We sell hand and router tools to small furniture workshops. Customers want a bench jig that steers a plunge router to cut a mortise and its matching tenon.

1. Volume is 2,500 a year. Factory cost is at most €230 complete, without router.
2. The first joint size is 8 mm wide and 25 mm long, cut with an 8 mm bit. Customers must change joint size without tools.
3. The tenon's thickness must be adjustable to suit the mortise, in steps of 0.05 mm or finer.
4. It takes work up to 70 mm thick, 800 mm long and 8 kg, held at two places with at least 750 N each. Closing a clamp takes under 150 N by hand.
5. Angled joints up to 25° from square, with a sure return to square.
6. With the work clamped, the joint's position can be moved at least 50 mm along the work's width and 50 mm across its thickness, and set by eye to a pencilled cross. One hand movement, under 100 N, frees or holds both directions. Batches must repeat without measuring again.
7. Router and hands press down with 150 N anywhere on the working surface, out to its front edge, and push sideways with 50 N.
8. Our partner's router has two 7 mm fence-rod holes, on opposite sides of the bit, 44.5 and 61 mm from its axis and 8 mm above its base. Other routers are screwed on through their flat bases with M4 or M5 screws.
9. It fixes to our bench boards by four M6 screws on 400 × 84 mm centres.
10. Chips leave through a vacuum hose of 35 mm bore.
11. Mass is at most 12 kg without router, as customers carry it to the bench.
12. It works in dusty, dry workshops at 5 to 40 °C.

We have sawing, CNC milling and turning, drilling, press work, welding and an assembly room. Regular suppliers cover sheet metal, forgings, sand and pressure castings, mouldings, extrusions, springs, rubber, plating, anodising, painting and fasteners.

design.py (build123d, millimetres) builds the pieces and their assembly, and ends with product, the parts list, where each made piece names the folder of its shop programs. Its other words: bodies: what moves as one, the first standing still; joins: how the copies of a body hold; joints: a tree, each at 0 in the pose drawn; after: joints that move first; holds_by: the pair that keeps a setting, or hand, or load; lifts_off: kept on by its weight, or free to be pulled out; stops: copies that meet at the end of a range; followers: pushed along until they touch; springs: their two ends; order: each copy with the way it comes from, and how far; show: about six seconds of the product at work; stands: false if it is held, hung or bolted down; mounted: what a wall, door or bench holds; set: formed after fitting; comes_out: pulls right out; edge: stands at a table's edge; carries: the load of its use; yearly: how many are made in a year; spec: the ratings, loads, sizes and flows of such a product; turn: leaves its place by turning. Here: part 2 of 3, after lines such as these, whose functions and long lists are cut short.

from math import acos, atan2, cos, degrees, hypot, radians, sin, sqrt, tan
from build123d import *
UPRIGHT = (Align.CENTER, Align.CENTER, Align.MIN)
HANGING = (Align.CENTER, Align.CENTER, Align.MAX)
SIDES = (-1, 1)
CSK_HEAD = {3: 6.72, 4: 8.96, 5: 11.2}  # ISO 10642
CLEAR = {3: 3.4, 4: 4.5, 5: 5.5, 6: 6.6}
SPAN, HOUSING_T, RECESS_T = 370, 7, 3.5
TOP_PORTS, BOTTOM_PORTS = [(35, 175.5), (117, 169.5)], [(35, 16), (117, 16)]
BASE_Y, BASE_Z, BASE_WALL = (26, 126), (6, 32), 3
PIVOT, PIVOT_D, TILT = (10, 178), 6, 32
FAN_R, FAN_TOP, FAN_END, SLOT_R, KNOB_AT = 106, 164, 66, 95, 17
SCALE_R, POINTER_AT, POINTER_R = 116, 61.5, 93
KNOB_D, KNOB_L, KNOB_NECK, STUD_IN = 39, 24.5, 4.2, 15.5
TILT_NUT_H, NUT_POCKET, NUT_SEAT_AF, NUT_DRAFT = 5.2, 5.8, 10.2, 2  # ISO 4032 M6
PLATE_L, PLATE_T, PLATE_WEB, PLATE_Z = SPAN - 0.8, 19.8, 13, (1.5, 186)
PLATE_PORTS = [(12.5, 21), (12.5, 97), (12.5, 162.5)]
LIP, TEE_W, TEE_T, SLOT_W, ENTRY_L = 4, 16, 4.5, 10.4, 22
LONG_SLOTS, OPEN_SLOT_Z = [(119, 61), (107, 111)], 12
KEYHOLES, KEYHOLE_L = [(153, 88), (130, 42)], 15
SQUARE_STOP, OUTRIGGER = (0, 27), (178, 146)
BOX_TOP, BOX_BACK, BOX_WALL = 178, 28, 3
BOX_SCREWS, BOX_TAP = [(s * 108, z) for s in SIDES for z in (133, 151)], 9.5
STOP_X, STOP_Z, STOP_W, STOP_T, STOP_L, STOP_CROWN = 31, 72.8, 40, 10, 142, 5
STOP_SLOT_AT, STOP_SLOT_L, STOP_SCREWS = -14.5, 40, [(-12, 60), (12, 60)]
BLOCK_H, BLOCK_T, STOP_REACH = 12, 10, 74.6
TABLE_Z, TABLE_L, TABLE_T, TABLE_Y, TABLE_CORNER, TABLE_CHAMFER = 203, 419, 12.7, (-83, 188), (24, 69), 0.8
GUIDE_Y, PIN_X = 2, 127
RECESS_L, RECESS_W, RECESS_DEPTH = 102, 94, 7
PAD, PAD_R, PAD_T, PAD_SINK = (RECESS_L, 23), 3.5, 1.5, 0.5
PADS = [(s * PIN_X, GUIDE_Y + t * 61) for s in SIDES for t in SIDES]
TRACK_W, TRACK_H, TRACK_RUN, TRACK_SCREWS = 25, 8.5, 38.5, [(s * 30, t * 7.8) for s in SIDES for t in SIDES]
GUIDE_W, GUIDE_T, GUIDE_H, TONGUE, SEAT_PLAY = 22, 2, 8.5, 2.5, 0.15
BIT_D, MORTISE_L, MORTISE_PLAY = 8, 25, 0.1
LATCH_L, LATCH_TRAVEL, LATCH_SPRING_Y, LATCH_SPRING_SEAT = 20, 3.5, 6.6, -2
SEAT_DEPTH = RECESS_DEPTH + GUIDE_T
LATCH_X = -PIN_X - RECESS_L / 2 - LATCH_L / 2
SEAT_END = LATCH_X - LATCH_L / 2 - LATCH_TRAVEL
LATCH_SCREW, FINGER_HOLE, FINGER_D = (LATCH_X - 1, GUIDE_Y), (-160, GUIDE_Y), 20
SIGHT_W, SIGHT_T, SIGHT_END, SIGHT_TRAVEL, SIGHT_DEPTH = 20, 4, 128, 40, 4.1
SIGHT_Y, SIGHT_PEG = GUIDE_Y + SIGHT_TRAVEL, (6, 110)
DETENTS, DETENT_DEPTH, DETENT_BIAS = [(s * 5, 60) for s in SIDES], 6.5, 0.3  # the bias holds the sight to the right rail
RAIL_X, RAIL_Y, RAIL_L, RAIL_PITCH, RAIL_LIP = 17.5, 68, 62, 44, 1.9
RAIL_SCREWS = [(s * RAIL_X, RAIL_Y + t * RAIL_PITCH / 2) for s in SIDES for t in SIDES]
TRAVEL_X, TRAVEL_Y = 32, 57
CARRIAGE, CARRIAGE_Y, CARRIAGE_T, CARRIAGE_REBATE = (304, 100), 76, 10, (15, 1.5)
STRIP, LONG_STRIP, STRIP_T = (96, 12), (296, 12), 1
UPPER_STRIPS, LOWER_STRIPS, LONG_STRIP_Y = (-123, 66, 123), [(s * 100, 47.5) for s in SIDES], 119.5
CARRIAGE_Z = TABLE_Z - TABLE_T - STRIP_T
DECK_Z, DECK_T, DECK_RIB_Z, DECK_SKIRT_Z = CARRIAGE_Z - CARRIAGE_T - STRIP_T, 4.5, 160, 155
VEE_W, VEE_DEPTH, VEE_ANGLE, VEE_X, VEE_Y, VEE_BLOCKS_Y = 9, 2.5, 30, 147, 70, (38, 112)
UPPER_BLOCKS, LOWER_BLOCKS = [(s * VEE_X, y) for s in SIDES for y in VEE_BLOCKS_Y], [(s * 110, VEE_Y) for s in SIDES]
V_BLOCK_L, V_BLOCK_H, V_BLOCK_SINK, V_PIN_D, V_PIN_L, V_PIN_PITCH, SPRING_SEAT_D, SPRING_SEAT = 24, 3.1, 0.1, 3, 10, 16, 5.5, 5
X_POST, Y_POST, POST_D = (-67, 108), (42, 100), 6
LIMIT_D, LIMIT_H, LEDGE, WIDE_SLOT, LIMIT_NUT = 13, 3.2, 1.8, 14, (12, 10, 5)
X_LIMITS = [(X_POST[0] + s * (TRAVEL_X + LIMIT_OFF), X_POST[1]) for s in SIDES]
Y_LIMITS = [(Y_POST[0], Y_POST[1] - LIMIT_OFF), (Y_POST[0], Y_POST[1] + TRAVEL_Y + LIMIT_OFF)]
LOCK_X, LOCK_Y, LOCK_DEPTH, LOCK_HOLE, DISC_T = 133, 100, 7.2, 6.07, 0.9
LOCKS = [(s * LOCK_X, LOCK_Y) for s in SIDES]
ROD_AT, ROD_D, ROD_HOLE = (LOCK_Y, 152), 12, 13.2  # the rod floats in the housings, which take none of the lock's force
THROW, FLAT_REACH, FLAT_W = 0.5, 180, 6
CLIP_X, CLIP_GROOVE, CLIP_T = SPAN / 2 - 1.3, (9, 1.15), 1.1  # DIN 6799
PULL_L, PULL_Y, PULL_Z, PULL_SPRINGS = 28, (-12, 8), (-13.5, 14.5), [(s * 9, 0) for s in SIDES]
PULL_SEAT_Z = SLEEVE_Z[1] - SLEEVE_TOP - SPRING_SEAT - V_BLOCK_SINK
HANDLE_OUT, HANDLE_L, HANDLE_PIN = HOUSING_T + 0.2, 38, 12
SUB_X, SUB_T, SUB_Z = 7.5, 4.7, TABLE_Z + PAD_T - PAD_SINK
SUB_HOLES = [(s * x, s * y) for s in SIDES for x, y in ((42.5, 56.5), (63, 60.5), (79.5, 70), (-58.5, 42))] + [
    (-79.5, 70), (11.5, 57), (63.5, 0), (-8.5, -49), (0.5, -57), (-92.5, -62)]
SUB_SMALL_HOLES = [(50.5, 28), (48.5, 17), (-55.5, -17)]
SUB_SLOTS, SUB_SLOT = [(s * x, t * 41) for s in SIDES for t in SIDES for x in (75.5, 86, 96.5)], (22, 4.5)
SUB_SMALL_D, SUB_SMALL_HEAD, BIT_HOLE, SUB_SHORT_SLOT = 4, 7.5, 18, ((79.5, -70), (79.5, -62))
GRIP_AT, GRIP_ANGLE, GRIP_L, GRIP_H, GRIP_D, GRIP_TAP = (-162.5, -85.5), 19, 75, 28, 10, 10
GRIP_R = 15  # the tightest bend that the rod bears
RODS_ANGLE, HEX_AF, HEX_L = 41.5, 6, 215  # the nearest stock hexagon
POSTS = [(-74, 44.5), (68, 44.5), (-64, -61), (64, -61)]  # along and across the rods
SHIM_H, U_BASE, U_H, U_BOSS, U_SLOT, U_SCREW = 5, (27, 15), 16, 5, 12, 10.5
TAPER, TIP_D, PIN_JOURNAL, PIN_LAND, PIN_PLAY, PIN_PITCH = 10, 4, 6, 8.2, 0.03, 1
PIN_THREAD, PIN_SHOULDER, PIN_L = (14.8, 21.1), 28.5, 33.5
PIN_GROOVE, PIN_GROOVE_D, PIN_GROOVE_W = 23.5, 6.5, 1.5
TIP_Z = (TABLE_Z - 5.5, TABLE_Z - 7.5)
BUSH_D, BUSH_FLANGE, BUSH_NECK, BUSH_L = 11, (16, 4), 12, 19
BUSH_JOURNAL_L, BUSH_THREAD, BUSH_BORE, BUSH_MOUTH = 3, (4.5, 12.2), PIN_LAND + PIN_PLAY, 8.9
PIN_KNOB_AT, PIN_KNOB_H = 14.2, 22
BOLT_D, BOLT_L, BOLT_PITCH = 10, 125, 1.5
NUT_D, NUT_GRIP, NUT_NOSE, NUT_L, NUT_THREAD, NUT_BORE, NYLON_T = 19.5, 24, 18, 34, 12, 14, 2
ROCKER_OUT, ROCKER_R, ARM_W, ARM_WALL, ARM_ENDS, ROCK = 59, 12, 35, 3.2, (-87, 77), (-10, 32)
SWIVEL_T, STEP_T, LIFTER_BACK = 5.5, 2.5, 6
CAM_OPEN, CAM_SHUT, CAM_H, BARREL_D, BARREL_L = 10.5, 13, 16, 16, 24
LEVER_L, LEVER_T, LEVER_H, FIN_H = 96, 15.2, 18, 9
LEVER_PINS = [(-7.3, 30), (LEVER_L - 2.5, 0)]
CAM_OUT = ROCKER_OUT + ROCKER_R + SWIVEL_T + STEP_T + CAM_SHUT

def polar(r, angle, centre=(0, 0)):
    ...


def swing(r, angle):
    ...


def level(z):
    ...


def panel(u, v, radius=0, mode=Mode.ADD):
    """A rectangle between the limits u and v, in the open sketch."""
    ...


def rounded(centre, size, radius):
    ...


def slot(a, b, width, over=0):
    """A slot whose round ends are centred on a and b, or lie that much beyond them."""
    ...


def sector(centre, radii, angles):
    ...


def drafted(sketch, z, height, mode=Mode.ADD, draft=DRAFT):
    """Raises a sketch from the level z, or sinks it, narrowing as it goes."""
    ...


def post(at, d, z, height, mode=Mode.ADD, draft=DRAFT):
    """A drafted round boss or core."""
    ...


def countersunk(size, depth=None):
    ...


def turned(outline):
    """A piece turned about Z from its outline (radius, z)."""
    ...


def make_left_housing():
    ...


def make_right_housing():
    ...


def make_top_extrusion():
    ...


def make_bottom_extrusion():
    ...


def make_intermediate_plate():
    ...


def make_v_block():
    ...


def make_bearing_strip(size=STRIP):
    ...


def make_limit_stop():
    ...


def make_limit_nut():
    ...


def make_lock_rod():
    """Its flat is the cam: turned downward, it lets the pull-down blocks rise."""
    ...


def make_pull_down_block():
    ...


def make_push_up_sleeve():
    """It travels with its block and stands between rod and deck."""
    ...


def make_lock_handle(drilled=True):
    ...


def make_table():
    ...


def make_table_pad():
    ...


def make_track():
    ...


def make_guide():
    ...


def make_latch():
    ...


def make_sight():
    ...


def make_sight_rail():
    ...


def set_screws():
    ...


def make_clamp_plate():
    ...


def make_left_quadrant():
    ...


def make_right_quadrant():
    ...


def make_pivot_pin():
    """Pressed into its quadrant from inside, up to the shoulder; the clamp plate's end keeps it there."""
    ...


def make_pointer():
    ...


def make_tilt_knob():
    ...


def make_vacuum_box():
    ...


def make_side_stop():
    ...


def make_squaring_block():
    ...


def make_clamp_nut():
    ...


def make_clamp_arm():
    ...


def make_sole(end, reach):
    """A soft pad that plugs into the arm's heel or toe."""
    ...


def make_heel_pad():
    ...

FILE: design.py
def make_toe_pad():
    return make_sole("toe", (58.5, ARM_ENDS[1] + 1))

def make_lifter():
    r = ROCKER_R - ARM_WALL
    with BuildPart() as lifter:
        for s in SIDES:
            drafted(rounded((s * 10.4, 0), (3.8, 2 * r + 4), 0.5), -3, r + 4, draft=1)
        with BuildSketch(Plane.YZ):
            Circle(r)
            panel((-r, r), (-3, 0))
        extrude(amount=ARM_W, both=True, mode=Mode.INTERSECT)
        drafted(rounded((0, 0), (24.6, 2 * r), 0.5), -3, 3 - LIFTER_BACK)
        Hole(BOLT_D / 2 + 0.15)
    return lifter.part


def make_swivel_pad():
    with BuildPart() as pad:
        for s in SIDES:
            drafted(rounded((s * 18.3, 0), (3.4, 34), 0.5), 0, -8, draft=2)
        with BuildSketch(Plane.YZ):
            with Locations((0, 7)):
                Circle(14)
        extrude(amount=ARM_W, both=True, mode=Mode.INTERSECT)
        drafted(rounded((0, 0), (40, 32), 3), 0, SWIVEL_T, draft=3)
        post((0, 0), BOLT_D + 0.8, SWIVEL_T, -SWIVEL_T, Mode.SUBTRACT, 2.5)
    return pad.part


def make_step_washer():
    with BuildPart() as washer:
        drafted(rounded((0, 0), (32, 43), 4), 0, STEP_T, draft=2)
        for s in SIDES:
            drafted(rounded((0, s * (LEVER_H + 1.8)), (23, 3.2), 1.5), STEP_T, 4, draft=3)
        Hole(BOLT_D / 2 + 0.15)
    return washer.part


def lever_waist(drop=0):
    with BuildPart() as hollow:
        with BuildSketch(Plane.XZ) as waist:
            Polygon((33, LEVER_H + 12), (59, 8), (85, LEVER_H + 12), align=None)
            fillet(waist.vertices().sort_by(Axis.Y)[0], 6)
        extrude(amount=LEVER_T, both=True)
    return Pos(0, 0, -drop) * hollow.part


def lever_room():
    """Room for the barrel nut and for the bolt, which stops the lever at both ends. Z rises from the seam."""
    r = BOLT_D / 2 + 0.05
    with BuildPart() as room:
        with BuildSketch(mode=Mode.PRIVATE) as guard:
            with BuildLine():
                ThreePointArc((38.5, r), (20.5, 29.5), (-r, 35.5))
                Polyline((-r, 35.5), (-r, -r), (38.5, -r), (38.5, r))
            make_face()
        drafted(guard.sketch, 0, r + 0.3, draft=1)
        drafted(rounded((r - 12, r - 12), (24, 24), 1), 0, r + 0.3, draft=1)
        post((0, 0), BARREL_D + 0.2, 0, BARREL_L / 2 + 0.3, draft=0.5)
        with BuildSketch(mode=Mode.PRIVATE) as cored:
            Polygon((11, -5), (48, -5), (LEVER_L - 5, -1.8), (LEVER_L - 5, 1.8), (48, 5), (11, 5), align=None)
        drafted(cored.sketch, 0, LEVER_H - 3, draft=1)
        add(lever_waist(3.5), mode=Mode.SUBTRACT)
    return room.part


def make_lever_half(side):
    half = LEVER_T / 2
    with BuildPart() as lever:
        with BuildSketch(mode=Mode.PRIVATE) as blade:
            Polygon((-10, -half), (48, -half), (LEVER_L, -4), (LEVER_L, 4), (48, half), (-10, half), align=None)
            fillet(blade.vertices().group_by(Axis.X)[-1], 2.5)
            fillet(blade.vertices().group_by(Axis.X)[0], 7)
        drafted(blade.sketch, 0, LEVER_H, draft=1)
        fillet(lever.edges().group_by(Axis.Z)[-1], 1.8)
        add(lever_waist(), mode=Mode.SUBTRACT)
        with BuildSketch(mode=Mode.PRIVATE) as cam:  # its flat lies just past the highest point
            Polygon((-CAM_OPEN, CAM_OPEN), (-CAM_OPEN, -CAM_SHUT), (5, -CAM_SHUT), (12, -6), (12, 6), (6, CAM_OPEN), align=None)
            fillet(cam.vertices().group_by(Axis.X)[0], CAM_OPEN - 1)
        drafted(cam.sketch, 0, CAM_H, draft=0.5)
        with BuildSketch(mode=Mode.PRIVATE) as fin:
            with BuildLine():
                ThreePointArc((42, 6), (22, 32), (-9.5, 38.5))
                Polyline((-9.5, 38.5), (-9.5, 0), (42, 0), (42, 6))
            make_face()
        with BuildPart() as guard:
            drafted(fin.sketch, 0, FIN_H, draft=4)
            fillet(guard.edges().group_by(Axis.Z)[-1], 1.2)
        drafted(sector((0, 0), (13, 28), (0, 95)) - rounded((0, 0), (90, LEVER_T + 2), 1), FIN_H, -1, Mode.SUBTRACT, 20)
        add(lever_room(), mode=Mode.SUBTRACT)
        for at in LEVER_PINS:  # they locate the halves for welding
            if side > 0:
                post(at, 2.2, 0, 2.5, Mode.SUBTRACT)
            else:
                post(at, 2, 0, -2)
    return lever.part if side > 0 else lever.part.mirror(Plane.XY)


def make_upper_lever_half():
    return make_lever_half(1)


def make_lower_lever_half():
    return make_lever_half(-1)


def make_barrel_nut():
    with BuildPart() as nut:
        Cylinder(BARREL_D / 2 - 0.1, BARREL_L)
        chamfer(nut.edges().filter_by(GeomType.CIRCLE), 0.5)
        Cylinder(BOLT_D / 2, BARREL_D, rotation=(90, 0, 0), mode=Mode.SUBTRACT)
    return nut.part


# ---------------------------------------------------------------- sub-base

def sub_base_outline():
    with BuildSketch() as outline:
        with BuildLine():
            right = ThreePointArc((126, -96), (145, 0), (126, 96))
            left = ThreePointArc((-126, 96), (-140, 40), (-147, -20))
            Polyline(right @ 1, (60, 96), (-73, 84), (-76, 96), left @ 0)
            Polyline(left @ 1, (-228, -57), (-210, -112), (-136, -112), (-124, -96), right @ 0)
        make_face()
        fillet(outline.vertices(), 6)
    return outline.sketch


def sub_base_window():
    with BuildSketch() as window:
        with Locations((-PIN_X + 2, -11)):
            Circle(14.5)
        with Locations((-PIN_X, 0)):
            Circle(9.5, mode=Mode.SUBTRACT)
        fillet(window.vertices().filter_by(lambda v: abs(hypot(v.X + PIN_X, v.Y) - 9.5) < 0.01), 2)
    return window.sketch


def sub_base_slots():
    """The centres of each slot's ends."""
    reach = (SUB_SLOT[0] - SUB_SLOT[1]) / 2
    return [((x, y - reach), (x, y + reach)) for x, y in SUB_SLOTS] + [SUB_SHORT_SLOT]


def post_places():
    """Each U-post, with its thick leg toward the bit."""
    return [Rot(0, 0, RODS_ANGLE) * Location((along, across), -90 if across > 0 else 90) for along, across in POSTS]


def post_screws():
    return [tuple((place * Pos(U_SCREW, 0)).position)[:2] for place in post_places()]


def grip_screws():
    return [polar(s * GRIP_L / 2, GRIP_ANGLE, GRIP_AT) for s in SIDES]


def make_sub_base():
    with BuildPart() as base:
        with BuildSketch():
            add(sub_base_outline())
            add([sub_base_window(), *[slot(*ends, SUB_SLOT[1]) for ends in sub_base_slots()]], mode=Mode.SUBTRACT)
        extrude(amount=SUB_T)
        for places, d in (([(0, 0)], BIT_HOLE), ([(-PIN_X, 0), (PIN_X, 0)], BUSH_D)):
            with Locations(*places):
                Hole(d / 2)
        # every screw's head lies flush in the sliding face
        for places, size in ((post_screws(), 4), (SUB_HOLES + grip_screws(), 5)):
            with Locations(*[under(at, 0) for at in places]):
                countersunk(size)
        with Locations(*[under(at, 0) for at in SUB_SMALL_HOLES]):
            CounterSinkHole(SUB_SMALL_D / 2, SUB_SMALL_HEAD / 2, None, 90)
        for ends in sub_base_slots():
            drafted(slot(*ends, CSK_HEAD[4]), 0, SUB_T / 2, Mode.SUBTRACT, 45)
    return base.part


def make_handle():
    half = GRIP_L / 2
    with BuildPart() as handle:
        with BuildLine(Plane.XZ):
            FilletPolyline((-half, 0), (-half, GRIP_H), (half, GRIP_H), (half, 0), radius=GRIP_R)
        with BuildSketch():
            with Locations((-half, 0)):
                Circle(GRIP_D / 2)
        sweep()
        with GridLocations(GRIP_L, 0, 2, 1):
            Hole(2.5, GRIP_TAP)
    return handle.part


def guide_pin_outline():
    """Taper, journal, thread, land and spigot: the journal and the land steer, the thread only sets the height."""
    journal, (start, end), land, spigot = (PIN_JOURNAL - PIN_PLAY) / 2, PIN_THREAD, PIN_LAND / 2, 3.03
    return [(TIP_D / 2, 0), (journal, (journal - TIP_D / 2) / tan(radians(TAPER))), (journal, start + journal - 4), (4, start),
            (4, end + 0.8), (land, end + 1), (land, PIN_SHOULDER), (spigot, PIN_SHOULDER), (spigot, PIN_L - 0.5), (spigot - 0.5, PIN_L)]


def make_guide_pin():
    with BuildPart() as pin:
        add(turned([(0, 0), *guide_pin_outline(), (0, PIN_L)]))
        with BuildSketch(Plane.XZ):  # O-ring groove
            panel((PIN_GROOVE_D / 2, 5), (PIN_GROOVE - PIN_GROOVE_W / 2, PIN_GROOVE + PIN_GROOVE_W / 2))
        revolve(axis=Axis.Z, mode=Mode.SUBTRACT)
    return pin.part


def pin_bush_outline():
    r, (flange, high), neck = BUSH_D / 2 + 0.02, BUSH_FLANGE, BUSH_NECK / 2
    return [(r - 0.3, 0), (r, 0.6), (r, SUB_T), (flange / 2, SUB_T), (flange / 2, SUB_T + high), (neck, SUB_T + high), (neck, BUSH_L - 0.4), (neck - 0.4, BUSH_L)]


def make_pin_bush():
    (low, high), bore, mouth, core = BUSH_THREAD, BUSH_BORE / 2, BUSH_MOUTH / 2, 4 - PIN_PITCH / 2
    return turned(pin_bush_outline() + [(mouth, BUSH_L), (bore, BUSH_L - (mouth - bore) / tan(radians(30))), (bore, high), (4, high), (4, low),
                                        (core, low), (core, BUSH_JOURNAL_L), (PIN_JOURNAL / 2, BUSH_JOURNAL_L), (PIN_JOURNAL / 2, 0)])


def make_pin_knob():
    seat = PIN_SHOULDER - PIN_KNOB_AT
    with BuildPart() as knob:
        post((0, 0), 19, 4.5, PIN_KNOB_H - 4.5, draft=3)
        fillet(knob.edges().group_by(Axis.Z)[-1], 1.5)
        for flute in range(16):  # every second one marks an eighth of a turn
            post(polar(9.6, 22.5 * flute), 3.2, PIN_KNOB_H, 6 - PIN_KNOB_H, Mode.SUBTRACT, 4)
        Cone(10.3, 9.8, 4.5, align=UPRIGHT)
        post((0, 0), 8, PIN_KNOB_H, -0.5, Mode.SUBTRACT, 20)
        post((0, 0), BUSH_FLANGE[0] + 0.8, 0, 3.4, Mode.SUBTRACT)
        post((0, 0), BUSH_NECK + 1.4, 0, PIN_KNOB_H - 3, Mode.SUBTRACT)
        post((0, 0), 9.4, PIN_KNOB_H - 3, seat + 3 - PIN_KNOB_H)
        with Locations((0, 0, seat)):
            Cylinder(3, PIN_L - PIN_SHOULDER + 0.5, align=UPRIGHT, mode=Mode.SUBTRACT)
    return knob.part

def u_slot():
    with BuildPart() as gap:
        with BuildSketch(Plane.XZ) as arch:
            Polygon((-4.6, 0), (4.6, 0), (4.1, U_SLOT), (-4.1, U_SLOT), align=None)
            fillet(arch.vertices().group_by(Axis.Y)[-1], 4)
        extrude(amount=U_BASE[1], both=True)
    return gap.part


def make_u_post(drilled=True):
    with BuildPart() as u:
        for z, x, size, radius in ((0, 3.5, U_BASE, 5), (U_H, 1.8, (21.5, 13.5), 4.5)):
            with BuildSketch(level(z)):
                add(rounded((x, 0), size, radius))
        loft(ruled=True)
        fillet(u.edges().group_by(Axis.Z)[-1], 1.2)
        post((0, 0), 11, U_H, U_BOSS, draft=3)
        add(u_slot(), mode=Mode.SUBTRACT)
        if drilled:
            Hole(3)
            with Locations((U_SCREW, 0)):
                Hole(2, 10)
    return u.part


def make_shim():
    with BuildPart() as shim:
        drafted(rounded((3.5, 0), (U_BASE[0] + 0.5, U_BASE[1] + 0.5), 5), 0, SHIM_H, draft=2)
        for x in (-4.6, 4):
            drafted(rounded((x, 0), (5, 9.5), 1.5), 0, SHIM_H - 2.2, Mode.SUBTRACT)
        post((U_SCREW, 0), CLEAR[4] + 0.2, SHIM_H, -SHIM_H, Mode.SUBTRACT, 1)
    return shim.part


def make_router_rod():
    with BuildPart() as rod:
        with BuildSketch(Plane.YZ):
            RegularPolygon(HEX_AF / 2, 6, major_radius=False)
        extrude(amount=HEX_L / 2, both=True)
    return rod.part


# ---------------------------------------------------------------- springs: outside, wire, active coils, free and fitted length

BLOCK_SPRING = (5, 0.6, 4, 7.8, SPRING_SEAT + V_BLOCK_SINK)
LATCH_SPRING = (3.6, 0.4, 9, 15, LATCH_L / 2 + LATCH_TRAVEL + LATCH_SPRING_SEAT)
DETENT_SPRING = (3, 0.3, 5, 6.5, 4)
CLAMP_SPRING = (13.2, 1.3, 15, 88, ROCKER_OUT - LIFTER_BACK - NYLON_T - NUT_THREAD)


def make_spring(outside, wire, coils, free, fitted):
    return make_ring(outside - 2 * wire, outside, fitted)


# ---------------------------------------------------------------- bought parts

def make_ring(bore, outside, height):
    with BuildPart() as ring:
        Cylinder(outside / 2, height, align=UPRIGHT)
        Hole(bore / 2)
    return ring.part


def make_screw(d, length, head, socket=0):
    """Shank below Z = 0, with the head's outline (radius, z) and a hexagon socket or a cross recess."""
    top = head[-1][1]
    with BuildPart() as screw:
        add(turned([(0, -length), (0.4 * d, -length), (d / 2, 0.1 * d - length), *head, (0, top)]))
        with BuildSketch(level(top)):
            if socket:
                RegularPolygon(socket / 2, 6, major_radius=False)
            else:
                Rectangle(d, d / 4.5)
                Rectangle(d / 4.5, d)
        extrude(amount=-0.42 * d, mode=Mode.SUBTRACT)
    return screw.part


def make_countersunk(d, length):
    r = CSK_HEAD[d] / 2
    return make_screw(d, length, [(d / 2, d / 2 - r), (r, 0)], (d + 1) / 2)


def make_pan_head(d, length, head, high, socket=0):
    return make_screw(d, length, [(d / 2, 0), (head / 2, 0), (head / 2, 0.5 * high), (0.43 * head, 0.8 * high), (0.3 * head, high)], socket)


def make_set_screw(length):
    return make_screw(6, length, [(3, -0.5), (2.5, 0)], 3)


def make_shoulder_screw():
    return make_screw(3, 4, [(1.5, 0), (2, 0), (2, 5), (3, 5), (3, 8)], 2)


def make_lock_screw():
    return make_screw(5, 39.5, [(2.5, -30), (3, -30), (3, 0), (5, 0), (5, 4), (4.5, 4.5)], 3)


def make_e_clip():
    with BuildPart() as clip:
        add(make_ring(CLIP_GROOVE[0], 18.5, CLIP_T))
        Box(10, 0.85 * CLIP_GROOVE[0], CLIP_T, align=(Align.MIN, Align.CENTER, Align.MIN), mode=Mode.SUBTRACT)
    return clip.part


def make_nut(d, flats, height):
    with BuildPart() as nut:
        with BuildSketch():
            RegularPolygon(flats / 2, 6, major_radius=False)
            Circle(d / 2, mode=Mode.SUBTRACT)
        extrude(amount=height)
    return nut.part


def make_hex_bolt():
    with BuildPart() as bolt:
        with BuildSketch():
            RegularPolygon(5, 6, major_radius=False)
        extrude(amount=4)
        Cylinder(3, 30, align=HANGING)
    return bolt.part


def make_dowel(d, length):
    return turned([(0, 0), (0.4 * d, 0), (d / 2, 0.1 * d), (d / 2, length - 0.1 * d), (0.4 * d, length), (0, length)])


def make_t_bolt(d, length):
    with BuildPart() as bolt:
        with BuildSketch():
            Circle(9)
            Rectangle(ENTRY_L, TEE_W - 0.8, mode=Mode.INTERSECT)
        extrude(amount=-4)
        Cylinder(BOLT_D / 2, LIP - 0.5, align=UPRIGHT)
        Cylinder(d / 2, length, align=UPRIGHT)
    return bolt.part


def make_hand_lever():
    with BuildPart() as lever:
        add(turned([(0, 0), (5, 0), (5, 4), (6.5, 5), (7, 22), (5.5, 25), (0, 25)]))
        for x, z, size in ((2, 18.5, (11, 11)), (50, 29, (8, 5.5))):
            with BuildSketch(Plane.YZ.offset(x)):
                add(rounded((0, z), size, 2.5))
        loft(ruled=True)
        with Locations((0, 0, 25)):
            add(make_ring(3, 7, 1))
        Hole(3, 18)
    return lever.part


# ---------------------------------------------------------------- places

def beside(side, at, out=0.0):
    """On the end of the body at (y, z), facing outward."""
    return Location(Plane((side * (SPAN / 2 + out), *at), x_dir=(0, 1, 0), z_dir=(side, 0, 0)))


def end_plane(side):
    return Plane.YZ.offset(side * SPAN / 2).location


def before(at, out=0.0):
    """In front of the clamp plate at (x, z), facing forward."""
    return Location((at[0], -out, at[1]), (90, 0, 0))


def on(at, z, turn=0):
    return Location((*at, z), turn)


def under(at, z):
    return Location((*at, z), (180, 0, 0))


BOLTS = [(s * KEYHOLES[0][0], KEYHOLES[0][1]) for s in SIDES]
STOP_BOLT = (STOP_X, LONG_SLOTS[0][1])
KNOB = swing(SLOT_R, KNOB_AT)
SUB = on((SUB_X, GUIDE_Y), SUB_Z)
PINS = [(SUB_X + s * PIN_X, GUIDE_Y) for s in SIDES]
WASHER_T = 1.6
CHANNEL_Z, SEAT_Z = TABLE_Z - SIGHT_DEPTH, TABLE_Z - SEAT_DEPTH
DETENT_Z, DISC_Z = CHANNEL_Z - DETENT_DEPTH, TABLE_Z - LOCK_DEPTH + WASHER_T
HOLD_SPRINGS = [(x + dx, y, ROD_AT[1] + PULL_SEAT_Z) for x, y in LOCKS for dx, _ in PULL_SPRINGS]  # they keep the unlocked table from tipping
LATCH_SPRING_AT = (SEAT_END, GUIDE_Y + LATCH_SPRING_Y, SEAT_Z + 1.9)

if __name__ == "__main__":
    tapping, set_screw = make_pan_head(4.8, 32, 9.1, 3.9), make_set_screw(16)
    washer, tilt_nut, stud, knob = make_ring(6.4, 12, WASHER_T), make_nut(6, 10, TILT_NUT_H), make_hex_bolt(), make_tilt_knob()
    v_block, block_pin, block_spring, strip = make_v_block(), make_dowel(V_PIN_D, V_PIN_L), make_spring(*BLOCK_SPRING), make_bearing_strip()
    limit, limit_screw, limit_nut = make_limit_stop(), make_countersunk(5, 10), make_limit_nut()
    pull, sleeve, lock_screw, disc = make_pull_down_block(), make_push_up_sleeve(), make_lock_screw(), make_ring(6.2, 12, DISC_T)
    pad, rail, detent_spring, ball = make_table_pad(), make_sight_rail(), make_spring(*DETENT_SPRING), Sphere(1.5)
    track_screw, stop_screw, grip_screw = make_countersunk(3, 10), make_countersunk(4, 16), make_countersunk(5, 12)
    pivot_pin, box_screw, bar_screw = make_pivot_pin(), make_pan_head(4, 10, 8, 3.1), make_set_screw(12)
    t_bolt, nylon, nut, spring = make_t_bolt(BOLT_D, BOLT_L), make_ring(10.5, 20, NYLON_T), make_clamp_nut(), make_spring(*CLAMP_SPRING)
    arm, heel, toe, lifter, swivel, step = make_clamp_arm(), make_heel_pad(), make_toe_pad(), make_lifter(), make_swivel_pad(), make_step_washer()
    barrel, upper, lower = make_barrel_nut(), make_upper_lever_half(), make_lower_lever_half()
    pin, bush, pin_knob, o_ring = make_guide_pin(), make_pin_bush(), make_pin_knob(), Torus(3.75, 0.5)
    u_post, shim, hex_rod, rail_screw = make_u_post(), make_shim(), make_router_rod(), make_pan_head(3, 8, 5.7, 1.65, 2)

    slides = [on(at, CARRIAGE_Z) for at in UPPER_BLOCKS] + [under(at, CARRIAGE_Z - CARRIAGE_T) * Rot(0, 0, 90) for at in LOWER_BLOCKS]
    spring_seats = [place * Pos(0, 0, -SPRING_SEAT) for place in slides] + [Location(at) for at in HOLD_SPRINGS]
    strips = [on((x, CARRIAGE_Y), CARRIAGE_Z, 90) for x in UPPER_STRIPS] + [on(at, DECK_Z) for at in LOWER_STRIPS]
    limits = [on(at, CARRIAGE_Z) for at in X_LIMITS] + [on(at, TABLE_Z, 90) for at in Y_LIMITS]
    knobs = [beside(s, KNOB, HOUSING_T + WASHER_T) * Rot(0, 0, 8 * s) for s in SIDES]
    pointer = beside(-1, swing(POINTER_R, POINTER_AT), HOUSING_T) * Rot(0, 0, 90 - POINTER_AT)
    rockers = [before(at, ROCKER_OUT) for at in BOLTS]
    cams = [before(at, CAM_OUT) * Rot(0, 0, turn) * Rot(90, 0, 0) for at, turn in zip(BOLTS, (180, 0))]
    posts = [SUB * place * Pos(0, 0, SUB_T) for place in post_places()]
    stop_face = before((STOP_X, STOP_Z), STOP_T)

    assembly = Compound(children=[
        end_plane(-1) * make_left_housing(),  # Left housing-1
        end_plane(1) * make_right_housing(),  # Right housing-1
        Location() * make_top_extrusion(),  # Top extrusion-1
        Location() * make_bottom_extrusion(),  # Bottom extrusion-1
        *[beside(s, at, RECESS_T) * tapping for s in SIDES for at in BOTTOM_PORTS + TOP_PORTS],  # Body screw
        *[beside(s, KNOB, -TILT_NUT_H) * tilt_nut for s in SIDES],  # Tilt nut
        on(X_POST, CARRIAGE_Z - 20) * make_dowel(POST_D, 20),  # X post-1
        Plane.YZ.location * Pos(ROD_AT) * make_lock_rod(),  # Lock rod-1
        beside(1, ROD_AT, HANDLE_OUT) * make_lock_handle(),  # Lock handle-1
        beside(1, (ROD_AT[0] - 10, ROD_AT[1]), HANDLE_OUT + HANDLE_PIN) * Rot(0, 90, 0) * make_ring(2.4, 4, 20),  # Spring pin-1
        beside(1, ROD_AT, CLIP_X - SPAN / 2) * Rot(0, 0, 90) * make_e_clip(),  # Rod clip-1
        *[on(at, ROD_AT[1]) * pull for at in LOCKS],  # Pull-down block
        *[on(at, ROD_AT[1]) * sleeve for at in LOCKS],  # Push-up sleeve
        *[on(at, DISC_Z - WASHER_T) * washer for at in LOCKS],  # Lock washer
        *[on(at, DISC_Z) * disc for at in LOCKS],  # Disc spring
        *[on(at, DISC_Z + DISC_T) * lock_screw for at in LOCKS],  # Lock screw
        on((0, 0), CARRIAGE_Z) * make_intermediate_plate(),  # Intermediate plate-1
        on(Y_POST, TABLE_Z - 24.2) * make_dowel(POST_D, 24),  # Y post-1
        *[place * Pos(0, s * V_PIN_PITCH / 2, V_BLOCK_H - V_PIN_L) * block_pin for place in slides for s in SIDES],  # Block pin
        *[seat * block_spring for seat in spring_seats],  # Block spring
        *[place * Pos(0, 0, V_BLOCK_SINK) * v_block for place in slides],  # V block
        *[place * strip for place in strips],  # Bearing strip
        on((0, LONG_STRIP_Y), DECK_Z) * make_bearing_strip(LONG_STRIP),  # Long strip-1
        *[place * limit for place in limits],  # Limit stop
        *[place * limit_screw for place in limits],  # Limit screw
        *[place * Pos(0, 0, -LIMIT_H - LEDGE) * limit_nut for place in limits],  # Limit nut
        on((0, 0), TABLE_Z) * make_table(),  # Table-1
        *[on(at, TABLE_Z - PAD_SINK) * pad for at in PADS],  # Table pad
        on((PIN_X, GUIDE_Y), TABLE_Z - TRACK_H) * make_track(),  # Track-1
        *[under((PIN_X + x, GUIDE_Y + y), TABLE_Z - TABLE_T) * track_screw for x, y in TRACK_SCREWS],  # Track screw
        on((-PIN_X, GUIDE_Y), SEAT_Z) * make_guide(),  # Guide-1
        on((LATCH_X, GUIDE_Y), SEAT_Z) * make_latch(),  # Latch-1
        Location(LATCH_SPRING_AT, (0, 90, 0)) * make_spring(*LATCH_SPRING),  # Latch spring-1
        on(LATCH_SCREW, SEAT_Z) * make_shoulder_screw(),  # Latch screw-1
        on((0, SIGHT_Y), CHANNEL_Z) * make_sight(),  # Sight-1
        *[on((s * RAIL_X, RAIL_Y), TABLE_Z, 90 - 90 * s) * rail for s in SIDES],  # Sight rail
        *[on(at, TABLE_Z - RAIL_LIP) * rail_screw for at in RAIL_SCREWS],  # Rail screw
        *[on(at, DETENT_Z) * detent_spring for at in DETENTS],  # Detent spring
        *[on(at, DETENT_Z + DETENT_SPRING[4] + 1.5) * ball for at in DETENTS],  # Detent ball
        Location() * make_clamp_plate(),  # Clamp plate-1
        end_plane(-1) * make_left_quadrant(),  # Left quadrant-1
        end_plane(1) * make_right_quadrant(),  # Right quadrant-1
        *[beside(s, at, HOUSING_T - 3) * tapping for s in SIDES for at in PLATE_PORTS],  # Quadrant screw
        *[beside(s, PIVOT, RECESS_T) * pivot_pin for s in SIDES],  # Pivot pin
        pointer * make_pointer(),  # Pointer-1
        pointer * Pos(0, 0, 3) * make_pan_head(3, 6, 5.6, 2.4),  # Pointer screw-1
        *[beside(s, KNOB, HOUSING_T) * washer for s in SIDES],  # Knob washer
        *[place * knob for place in knobs],  # Tilt knob
        *[place * Pos(0, 0, STUD_IN) * stud for place in knobs],  # Knob stud
        before(SQUARE_STOP, 25 - BASE_Y[0]) * make_set_screw(25),  # Square stop-1
        *[before(at, -1) * bar_screw for at in set_screws()[1:]],  # Outrigger screw
        before((0, 0), -PLATE_WEB) * make_vacuum_box(),  # Vacuum box-1
        *[before(at, -PLATE_WEB - BOX_WALL) * Rot(180, 0, 0) * box_screw for at in BOX_SCREWS],  # Box screw
        stop_face * make_side_stop(),  # Side stop-1
        stop_face * Pos(0, STOP_SCREWS[0][1], -STOP_T) * make_squaring_block(),  # Squaring block-1
        *[stop_face * Pos(at) * stop_screw for at in STOP_SCREWS],  # Block screw
        before(STOP_BOLT, -LIP) * make_t_bolt(6, 30),  # Stop bolt-1
        before(STOP_BOLT, STOP_T) * washer,  # Stop washer-1
        before(STOP_BOLT, STOP_T + WASHER_T) * make_hand_lever(),  # Stop lever-1
        *[before(at, -LIP) * t_bolt for at in BOLTS],  # Clamp bolt
        *[before(at) * nylon for at in BOLTS],  # Nut washer
        *[before(at, NYLON_T) * nut for at in BOLTS],  # Clamp nut
        *[before(at, NYLON_T + NUT_THREAD) * spring for at in BOLTS],  # Clamp spring
        *[place * lifter for place in rockers],  # Lifter
        *[place * arm for place in rockers],  # Clamp arm
        *[place * heel for place in rockers],  # Heel pad
        *[place * toe for place in rockers],  # Toe pad
        *[place * Pos(0, 0, ROCKER_R) * swivel for place in rockers],  # Swivel pad
        *[place * Pos(0, 0, ROCKER_R + SWIVEL_T) * step for place in rockers],  # Step washer
        *[place * barrel for place in cams],  # Barrel nut
        *[place * upper for place in cams],  # Upper lever half
        *[place * lower for place in cams],  # Lower lever half
        SUB * make_sub_base(),  # Sub-base-1
        SUB * on(GRIP_AT, SUB_T, GRIP_ANGLE) * make_handle(),  # Handle-1
        *[SUB * under(at, 0) * grip_screw for at in grip_screws()],  # Handle screw
        *[on(at, SUB_Z) * bush for at in PINS],  # Pin bush
        *[on(at, z) * pin for at, z in zip(PINS, TIP_Z)],  # Guide pin
        *[on(at, z + PIN_GROOVE) * o_ring for at, z in zip(PINS, TIP_Z)],  # O-ring
        *[on(at, z + PIN_KNOB_AT) * pin_knob for at, z in zip(PINS, TIP_Z)],  # Pin knob
        *[place * shim for place in posts],  # Shim
        *[place * Pos(0, 0, SHIM_H) * u_post for place in posts],  # U-post
        *[SUB * under(at, 0) * stop_screw for at in post_screws()],  # Post screw
        *[SUB * Rot(0, 0, RODS_ANGLE) * Pos(0, across, SUB_T + SHIM_H + HEX_AF / 2) * hex_rod for _, across in POSTS[::2]],  # Router rod
        *[place * Pos(0, 0, SHIM_H + HEX_AF + 16) * set_screw for place in posts],  # Rod screw
    ])


def made(folder, material, finish):
    return {"folder": folder, "material": material, "finish": finish}


def bought(name, finish="zinc steel", **more):
    return {"bought": name, "finish": finish, **more}


def thread(male, d, pitch, start, end):
    return {"male": male, "d": d, "pitch": pitch, "from": [0, 0, start], "to": [0, 0, end]}


def copies(name, *numbers):
    return [f"{name}-{n}" for n in numbers]


def put(names, way=None, travel=45):
    return {"put": names, "from": way, "travel": travel} if way else {"put": names}


def group(name, *steps):
    return {"group": name, "steps": list(steps)}


UP, DOWN, FRONT, BACK, LEFT, RIGHT = [0, 0, 1], [0, 0, -1], [0, -1, 0], [0, 1, 0], [-1, 0, 0], [1, 0, 0]
PLATE_ALLOY, EXTRUDED, DIE_CAST, NYLON, ACETAL = "aluminium 6061-T6", "aluminium 6063-T6", "aluminium A380", "PA6-GF30", "acetal (POM)"
STEEL, BRASS, SILVER, BLACK, DARK = "free-cutting steel 11SMnPb30", "brass C360", "aluminium", "black plastic", "blackened steel"
HANDS = {1: "left", 2: "right"}
UNLOCKED = {"lock": 90}
SPIN, THICK_STOCK = 26 * 360, 18 * 360

BOLT_PULL = 2400  # 1000 N at the toe
LOCK_PULL = 1000  # on each screw
PIN_DOWN = {"left": 200, "right": 80}  # until the taper has no play in its slot
GUIDE_HOOK = [-PIN_X + RECESS_L / 2 + TONGUE, GUIDE_Y, SEAT_Z + GUIDE_T]
MORTISE_RUN = (MORTISE_L - BIT_D) / 2 + MORTISE_PLAY

product = {
    "name": "Mortise and tenon router jig",
    "yearly": 2500,
    "pieces": {
        "Left housing": {**made("left_housing", DIE_CAST, SILVER), "set": True},
        "Right housing": {**made("right_housing", DIE_CAST, SILVER), "set": True},
        "Top extrusion": made("top_extrusion", EXTRUDED, SILVER),
        "Bottom extrusion": made("bottom_extrusion", EXTRUDED, SILVER),
        "Lock rod": made("lock_rod", STEEL, "zinc steel"),
        "Lock handle": made("lock_handle", NYLON, BLACK),
        "Pull-down block": made("pull_down_block", BRASS, "brass"),
        "Push-up sleeve": made("push_up_sleeve", NYLON, BLACK),
        "Intermediate plate": made("intermediate_plate", EXTRUDED, SILVER),
        "Block spring": made("block_spring", "spring steel", "steel"),
        "V block": made("v_block", ACETAL, BLACK),
        "Bearing strip": made("bearing_strip", "HDPE", "white plastic"),
        "Long strip": made("long_strip", "HDPE", "white plastic"),
        "Limit stop": made("limit_stop", STEEL, "zinc steel"),
        "Limit nut": made("limit_nut", "mild steel S235", "zinc steel"),
        "Table": made("table", PLATE_ALLOY, SILVER),
        "Table pad": made("table_pad", "PTFE", "#dde0e6 plastic"),
        "Track": made("track", ACETAL, BLACK),
        "Guide": made("guide", ACETAL, "dark grey plastic"),
        "Latch": made("latch", NYLON, BLACK),
        "Latch spring": made("latch_spring", "spring steel", "steel"),
        "Sight": made("sight", "PPS-GF40", BLACK),
        "Sight rail": made("sight_rail", NYLON, BLACK),
        "Detent spring": made("detent_spring", "spring steel", "steel"),
        "Clamp plate": made("clamp_plate", EXTRUDED, SILVER),
        "Left quadrant": made("left_quadrant", DIE_CAST, SILVER),
        "Right quadrant": made("right_quadrant", DIE_CAST, SILVER),
        "Pivot pin": made("pivot_pin", STEEL, "zinc steel"),
        "Pointer": made("pointer", NYLON, BLACK),
        "Tilt knob": made("tilt_knob", NYLON, BLACK),
        "Vacuum box": made("vacuum_box", DIE_CAST, "dark grey paint"),
        "Side stop": made("side_stop", PLATE_ALLOY, SILVER),
        "Squaring block": made("squaring_block", PLATE_ALLOY, SILVER),
        "Clamp nut": made("clamp_nut", BRASS, "brass"),
        "Clamp spring": made("clamp_spring", "spring steel", DARK),
        "Lifter": made("lifter", NYLON, BLACK),
        "Clamp arm": made("clamp_arm", "zinc", "#d6d6d4 paint"),  # ZA-12
        "Heel pad": made("heel_pad", "TPU", BLACK),
        "Toe pad": made("toe_pad", "TPU", BLACK),
        "Swivel pad": made("swivel_pad", "zinc", "black paint"),  # it bridges the arm's window under the cam
        "Step washer": made("step_washer", ACETAL, BLACK),
        "Barrel nut": made("barrel_nut", STEEL, "zinc steel"),
        "Upper lever half": made("upper_lever_half", NYLON, BLACK),
        "Lower lever half": made("lower_lever_half", NYLON, BLACK),
        "Sub-base": made("sub_base", PLATE_ALLOY, SILVER),
        "Handle": made("handle", EXTRUDED, SILVER),
        "Pin bush": {**made("pin_bush", BRASS, "nickel"), "threads": [thread(False, 8, PIN_PITCH, *BUSH_THREAD)]},
        "Guide pin": {**made("guide_pin", "stainless steel 303", "stainless steel"), "threads": [thread(True, 8, PIN_PITCH, *PIN_THREAD)]},
        "Pin knob": made("pin_knob", NYLON, BLACK),
        "Shim": made("shim", NYLON, BLACK),
        "U-post": made("u_post", "zinc", "chrome"),
        "Router rod": made("router_rod", STEEL, "zinc steel"),
        "Body screw": bought("TAPPING 4.8x32"),
        "Quadrant screw": bought("TAPPING 4.8x32"),
        "Tilt nut": bought("ISO4032 M6"),
        "X post": bought("ISO2338 6x20"),
        "Y post": bought("ISO2338 6x24"),
        "Block pin": bought("ISO2338 3x10"),
        "Rod clip": bought("DIN6799 9", DARK),
        "Spring pin": bought("slotted spring pin ISO 8752 4x20", DARK, material="spring steel"),
        "Lock washer": bought("ISO7089 M6"),
        "Knob washer": bought("ISO7089 M6"),
        "Stop washer": bought("ISO7089 M6"),
        "Nut washer": bought("NYLON M10", "white plastic"),
        "Disc spring": bought("disc spring 12 x 6.2 x 0.8, 1.1 high, 1000 N at 0.9", DARK, material="spring steel"),
        "Lock screw": bought("shoulder screw ISO 7379 6x30, M5, with locking patch", DARK, material="steel",
                             threads=[thread(True, 5, 0.8, -30, -39.5)]),  # its depth sets the grip
        "Limit screw": bought("ISO10642 M5x10", DARK),  # with a locking patch
        "Track screw": bought("countersunk thread-forming screw 3x10", DARK, material="steel", threads=[thread(True, 3, -1.3, -2, -10)]),
        "Latch screw": bought("shoulder screw M3, shoulder 4x5", DARK, material="steel", threads=[thread(True, 3, 0.5, 0, -4)]),
        "Rail screw": bought("ISO7380 M3x8", DARK),
        "Detent ball": bought("BALL 3"),
        "Pointer screw": bought("ISO7045 M3x6", DARK),
        "Knob stud": bought("ISO4017 M6x30"),
        "Square stop": bought("ISO4026 M6x25", DARK),  # it sets the plate square and has a locking patch
        "Outrigger screw": bought("ISO4026 M6x12", DARK),  # for the outrigger bars, which are loose extras
        "Box screw": bought("ISO7045 M4x10", DARK),
        "Block screw": bought("ISO10642 M4x16", DARK),
        "Stop bolt": bought("T-slot bolt M6x30", material="steel", threads=[thread(True, 6, 1, 6, 30)]),
        "Stop lever": bought("adjustable hand lever M6, 50 long", BLACK, material="zinc", threads=[thread(False, 6, 1, 0, 18)]),
        "Clamp bolt": bought("T-slot bolt M10x125", material="steel", threads=[thread(True, BOLT_D, BOLT_PITCH, 4, BOLT_L)]),
        "Handle screw": bought("ISO10642 M5x12"),
        "Post screw": bought("ISO10642 M4x16"),
        "Rod screw": bought("ISO4026 M6x16", DARK),
        "O-ring": bought("ORING 6.5x1", "black rubber"),
    },
    "bodies": {  # limit stops, clamp bolts, router rods and sight rails can be set along their slots, but count as fixed
        "frame": ["Left housing-1", "Right housing-1", "Top extrusion-1", "Bottom extrusion-1"],
        "lock rod": ["Lock rod-1", "Lock handle-1", "Spring pin-1", "Rod clip-1"],
        "carriage": ["Intermediate plate-1", "Y post-1", "Long strip-1", *copies("Bearing strip", *range(1, 6)), *copies("Block pin", *range(1, 13)),
                     *copies("Block spring", *range(1, 11)), *copies("V block", *range(1, 7)),
                     *[c for name in ("Limit stop", "Limit screw", "Limit nut", "Push-up sleeve", "Lock washer", "Disc spring") for c in copies(name, 1, 2)]],
        "table": ["Table-1", "Track-1", "Guide-1", "Latch spring-1", "Latch screw-1", *copies("Detent spring", 1, 2), *copies("Sight rail", 1, 2),
                  *[c for name in ("Table pad", "Track screw", "Rail screw") for c in copies(name, 1, 2, 3, 4)],
                  *[c for name in ("Limit stop", "Limit screw", "Limit nut") for c in copies(name, 3, 4)]],
        "latch": ["Latch-1"],
        "sight": ["Sight-1"],
        "detent": copies("Detent ball", 1, 2),
        "sub-base": ["Sub-base-1", "Handle-1", *[c for name in ("Handle screw", "Pin bush", "Router rod") for c in copies(name, 1, 2)],
                     *[c for name in ("Shim", "U-post", "Post screw", "Rod screw") for c in copies(name, 1, 2, 3, 4)]],
        "plate": ["Clamp plate-1", "Left quadrant-1", "Right quadrant-1", "Pointer-1", "Pointer screw-1", "Square stop-1", "Vacuum box-1",
                  *copies("Quadrant screw", *range(1, 7)), *copies("Box screw", 1, 2, 3, 4),
                  *[c for name in ("Pivot pin", "Outrigger screw", "Clamp bolt", "Nut washer", "Clamp nut", "Clamp spring") for c in copies(name, 1, 2)]],
        "side stop": ["Side stop-1", "Squaring block-1", "Stop bolt-1", "Stop washer-1", *copies("Block screw", 1, 2)],
        "stop lever": ["Stop lever-1"],
        **{f"{hand} {body}": [f"{name}-{n}" for name in names] for n, hand in HANDS.items() for body, names in {
            "lock screw": ("Pull-down block", "Lock screw"), "pin": ("Guide pin", "O-ring", "Pin knob"),
            "knob": ("Tilt knob", "Knob stud", "Knob washer"), "barrel": ("Barrel nut",),
            "lever": ("Upper lever half", "Lower lever half"), "washer": ("Step washer",), "saddle": ("Swivel pad", "Lifter"),
            "arm": ("Clamp arm", "Heel pad", "Toe pad")}.items()},
    },
    "joins": [
        ["Left housing-1", "Tilt nut-1", "stake"], ["Right housing-1", "Tilt nut-2", "stake"],
        ["Pivot pin-1", "Left quadrant-1", "press"], ["Pivot pin-2", "Right quadrant-1", "press"],
        ["X post-1", "Top extrusion-1", "press"], ["Y post-1", "Intermediate plate-1", "press"],
        ["Spring pin-1", "Lock rod-1", "press"], ["Spring pin-1", "Lock handle-1", "press"],
        *[[c, "Intermediate plate-1", "press"] for c in copies("Block pin", *range(1, 13))],
        # each strip has a corona-treated back with primer and a soft acrylic transfer adhesive for polyethylene (3M 300LSE); degrease the plate
        *[[c, "Intermediate plate-1", "glue"] for c in ("Long strip-1", *copies("Bearing strip", *range(1, 6)))],
        # the pads are stick-on stock with a treated, self-adhesive back
        *[[c, "Table-1", "glue"] for c in copies("Table pad", 1, 2, 3, 4)],
        *[[c, "Sub-base-1", "press"] for c in copies("Pin bush", 1, 2)],
        *[[f"{a}-{n}", f"{b}-{n}", how] for n in HANDS for a, b, how in (
            ("Tilt knob", "Knob stud", "overmould"), ("Pin knob", "Guide pin", "press"), ("Heel pad", "Clamp arm", "press"),
            ("Toe pad", "Clamp arm", "press"), ("Upper lever half", "Lower lever half", "weld"))],  # ultrasonic, with a shear joint
    ],
    "joints": [
        {"name": "lock", "type": "hinge", "on": "frame", "moves": "lock rod", "at": [0, *ROD_AT], "axis": RIGHT, "range": [0, 90],
         "holds_by": ["Lock rod-1", "Pull-down block-1"]},
        {"name": "table x", "type": "slide", "on": "frame", "moves": "carriage", "at": [0, VEE_Y, DECK_Z], "axis": RIGHT,
         "range": [-TRAVEL_X, TRAVEL_X], "after": UNLOCKED, "holds_by": ["Top extrusion-1", "Long strip-1"]},
        *[{"name": f"{hand} draw", "type": "slide", "on": "carriage", "moves": f"{hand} lock screw", "at": [*at, CARRIAGE_Z], "axis": UP,
           "range": [-0.1, THROW + 0.1]} for hand, at in zip(HANDS.values(), LOCKS)],
        {"name": "table y", "type": "slide", "on": "carriage", "moves": "table", "at": [0, CARRIAGE_Y, CARRIAGE_Z], "axis": FRONT,
         "range": [0, TRAVEL_Y], "after": UNLOCKED, "holds_by": ["Table-1", "Lock washer-1"]},
        {"name": "latch", "type": "slide", "on": "table", "moves": "latch", "at": [LATCH_X, GUIDE_Y, SEAT_Z], "axis": LEFT, "range": [0, LATCH_TRAVEL]},
        # the mortise stroke; for a tenon the left pin runs round the guide and the sub-base swings about the right pin
        {"name": "rout", "type": "slide", "on": "table", "moves": "sub-base", "at": [SUB_X, GUIDE_Y, SUB_Z], "axis": RIGHT,
         "range": [-MORTISE_RUN - SUB_X, MORTISE_RUN - SUB_X], "lifts_off": True},
        # drawn forward only while the sub-base is lifted off
        {"name": "sight", "type": "slide", "on": "table", "moves": "sight", "at": [0, RAIL_Y, CHANNEL_Z], "axis": FRONT, "range": [0, SIGHT_TRAVEL],
         "holds_by": ["Detent ball-1", "Sight-1"]},
        {"name": "detent", "type": "slide", "on": "table", "moves": "detent", "at": [*DETENTS[0], CHANNEL_Z], "axis": UP, "range": [-0.6, 0.1]},
        {"name": "tilt", "type": "hinge", "on": "frame", "moves": "plate", "at": [0, *PIVOT], "axis": LEFT, "range": [0, TILT],
         "after": {"left knob": 180, "right knob": 180}, "holds_by": ["Knob washer-1", "Left quadrant-1"]},
        # it also rises along its own slot and, turned face about, swings 45 degrees each way
        {"name": "side stop", "type": "slide", "on": "plate", "moves": "side stop", "at": [STOP_X, 0, STOP_BOLT[1]], "axis": RIGHT,
         "range": [-STOP_REACH - STOP_X, STOP_REACH - STOP_X], "after": {"stop lever": 90}, "holds_by": ["Side stop-1", "Clamp plate-1"]},
        {"name": "stop lever", "type": "screw", "on": "side stop", "moves": "stop lever", "at": [STOP_X, -STOP_T, STOP_BOLT[1]], "axis": FRONT,
         "pitch": 1, "range": [0, 15 * 360], "comes_out": True},
        *[joint for (n, hand), s, (x, z) in zip(HANDS.items(), SIDES, BOLTS) for joint in (
            {"name": f"{hand} pin", "type": "screw", "on": "sub-base", "moves": f"{hand} pin", "at": [*PINS[n - 1], SUB_Z], "axis": UP,
             "pitch": PIN_PITCH, "range": [-PIN_DOWN[hand], 18 * 360], "comes_out": True, "holds_by": [f"O-ring-{n}", f"Pin bush-{n}"]},
            {"name": f"{hand} knob", "type": "screw", "on": "frame", "moves": f"{hand} knob", "at": [s * SPAN / 2, *KNOB], "axis": [s, 0, 0],
             "pitch": 1, "range": [0, 6 * 360], "comes_out": True},
            # stock under 8 mm takes up to 3.1 turns inward in all, with the arm rocked onto its toe
            {"name": f"{hand} spin", "type": "screw", "on": "plate", "moves": f"{hand} barrel", "at": [x, -CAM_OUT, z], "axis": FRONT,
             "pitch": BOLT_PITCH, "range": [-540, SPIN], "comes_out": True, "after": {f"{hand} cam": 90}},
            {"name": f"{hand} cam", "type": "hinge", "on": f"{hand} barrel", "moves": f"{hand} lever", "at": [x, -CAM_OUT, z], "axis": [0, 0, -s],
             "range": [0, 90], "holds_by": [f"Upper lever half-{n}", f"Step washer-{n}"]},
            {"name": f"{hand} washer", "type": "slide", "on": f"{hand} barrel", "moves": f"{hand} washer", "at": [x, CAM_SHUT - CAM_OUT, z],
             "axis": FRONT, "range": [-0.2, CAM_SHUT - CAM_OPEN + 0.2]},
            {"name": f"{hand} saddle", "type": "turn-slide", "on": "plate", "moves": f"{hand} saddle", "at": [x, -ROCKER_OUT, z], "axis": FRONT,
             "range": {"slide": [-0.2, SPIN / 360 * BOLT_PITCH + 3], "turn": [-180, 180]}, "after": {f"{hand} cam": 90},
             "holds_by": [f"Swivel pad-{n}", f"Step washer-{n}"]},
            {"name": f"{hand} rock", "type": "hinge", "on": f"{hand} saddle", "moves": f"{hand} arm", "at": [x, -ROCKER_OUT, z], "axis": RIGHT,
             "range": list(ROCK), "after": {f"{hand} spin": THICK_STOCK}, "holds_by": [f"Lifter-{n}", f"Clamp arm-{n}"]})],
    ],
    "stops": [
        *[{"joint": "lock", "at": at, "between": ["Lock handle-1", "Right housing-1"]} for at in (0, 90)],
        {"joint": "table x", "at": TRAVEL_X, "between": ["Limit stop-1", "X post-1"]},
        {"joint": "table x", "at": -TRAVEL_X, "between": ["Limit stop-2", "X post-1"]},
        {"joint": "table y", "at": 0, "between": ["Limit stop-3", "Y post-1"]},
        {"joint": "table y", "at": TRAVEL_Y, "between": ["Limit stop-4", "Y post-1"]},
        {"joint": "latch", "at": 0, "between": ["Latch-1", "Guide-1"]},
        {"joint": "latch", "at": LATCH_TRAVEL, "between": ["Latch-1", "Table-1"]},
        *[{"joint": "rout", "at": s * MORTISE_RUN - SUB_X, "between": ["Guide pin-1", "Guide-1"]} for s in SIDES],
        *[{"joint": "sight", "at": at, "between": ["Sight-1", "Table-1"]} for at in (0, SIGHT_TRAVEL)],
        {"joint": "tilt", "at": 0, "between": ["Square stop-1", "Bottom extrusion-1"]},
        {"joint": "tilt", "at": TILT, "between": ["Left quadrant-1", "Knob stud-1"]},
        *[{"joint": "side stop", "at": s * STOP_REACH - STOP_X, "between": ["Squaring block-1", "Vacuum box-1"]} for s in SIDES],
        *[{"joint": f"{hand} cam", "at": at, "between": [f"Upper lever half-{n}", f"Clamp bolt-{n}"]} for n, hand in HANDS.items() for at in (0, 90)],
        *[{"joint": f"{hand} rock", "at": at, "between": [f"Clamp arm-{n}", f"Clamp bolt-{n}"]} for n, hand in HANDS.items() for at in ROCK],
    ],
    "followers": [
        # the disc springs lift the screws as the flat comes round; they are slack 0.2 short of it
        *[{"joint": f"{hand} draw", "between": [f"Pull-down block-{n}", "Lock rod-1"], "toward": 1} for n, hand in HANDS.items()],
        {"joint": "detent", "between": ["Detent ball-1", "Sight-1"], "toward": 1},
        *[{"joint": f"{hand} washer", "between": [f"Step washer-{n}", f"Upper lever half-{n}"], "toward": 1} for n, hand in HANDS.items()],
        *[{"joint": f"{hand} saddle.slide", "between": [f"Swivel pad-{n}", f"Step washer-{n}"], "toward": 1} for n, hand in HANDS.items()],
    ],
    "springs": [
        {"copy": "Latch spring-1", "from": ["table", LATCH_SPRING_AT], "to": ["latch", [SEAT_END + LATCH_SPRING[4], *LATCH_SPRING_AT[1:]]]},
        *[{"copy": f"Detent spring-{n}", "from": ["table", [*at, DETENT_Z]], "to": ["detent", [*at, DETENT_Z + DETENT_SPRING[4]]]}
          for n, at in enumerate(DETENTS, 1)],
        *[{"copy": f"Block spring-{n}", "from": [f"{HANDS[1 + (x > 0)]} lock screw", [x, y, z]], "to": ["carriage", [x, y, z + BLOCK_SPRING[4]]]}
          for n, (x, y, z) in enumerate(HOLD_SPRINGS, 7)],
        *[{"copy": f"Disc spring-{n}", "from": ["carriage", [*at, DISC_Z]], "to": [f"{hand} lock screw", [*at, DISC_Z + DISC_T]]}
          for (n, hand), at in zip(HANDS.items(), LOCKS)],
        *[{"copy": f"Clamp spring-{n}", "from": ["plate", [x, -NYLON_T - NUT_THREAD, z]], "to": [f"{hand} saddle", [x, LIFTER_BACK - ROCKER_OUT, z]]}
          for (n, hand), (x, z) in zip(HANDS.items(), BOLTS)],
    ],
    "order": [  # the tilt knobs are moulded over their studs, and the O-rings are stretched over the pins
        put(["Bottom extrusion-1"]),
        group("left end", put(["Left housing-1"]), put(["Tilt nut-1"], RIGHT)), put(["@left end"], LEFT),
        put(copies("Body screw", 1, 2), LEFT),
        group("deck", put(["Top extrusion-1"]), put(["X post-1"], UP)), put(["@deck"], UP),
        put(copies("Body screw", 3, 4), LEFT),
        group("right end", put(["Right housing-1"]), put(["Tilt nut-2"], LEFT)), put(["@right end"], RIGHT),
        put(copies("Body screw", 5, 6, 7, 8), RIGHT),
        group("carriage", put(["Intermediate plate-1"]), put(["Y post-1", *copies("Block pin", *range(1, 9)), *copies("Bearing strip", 1, 2, 3)], UP),
              put([*copies("Block pin", 9, 10, 11, 12), *copies("Bearing strip", 4, 5), "Long strip-1"], DOWN),
              put(copies("Limit stop", 1, 2), UP), put(copies("Limit nut", 1, 2), DOWN), put(copies("Limit screw", 1, 2), UP),
              put(copies("Block spring", 1, 2, 3, 4), UP), put(copies("V block", 1, 2, 3, 4), UP),
              put(copies("Block spring", 5, 6), DOWN), put(copies("V block", 5, 6), DOWN)), put(["@carriage"], UP),
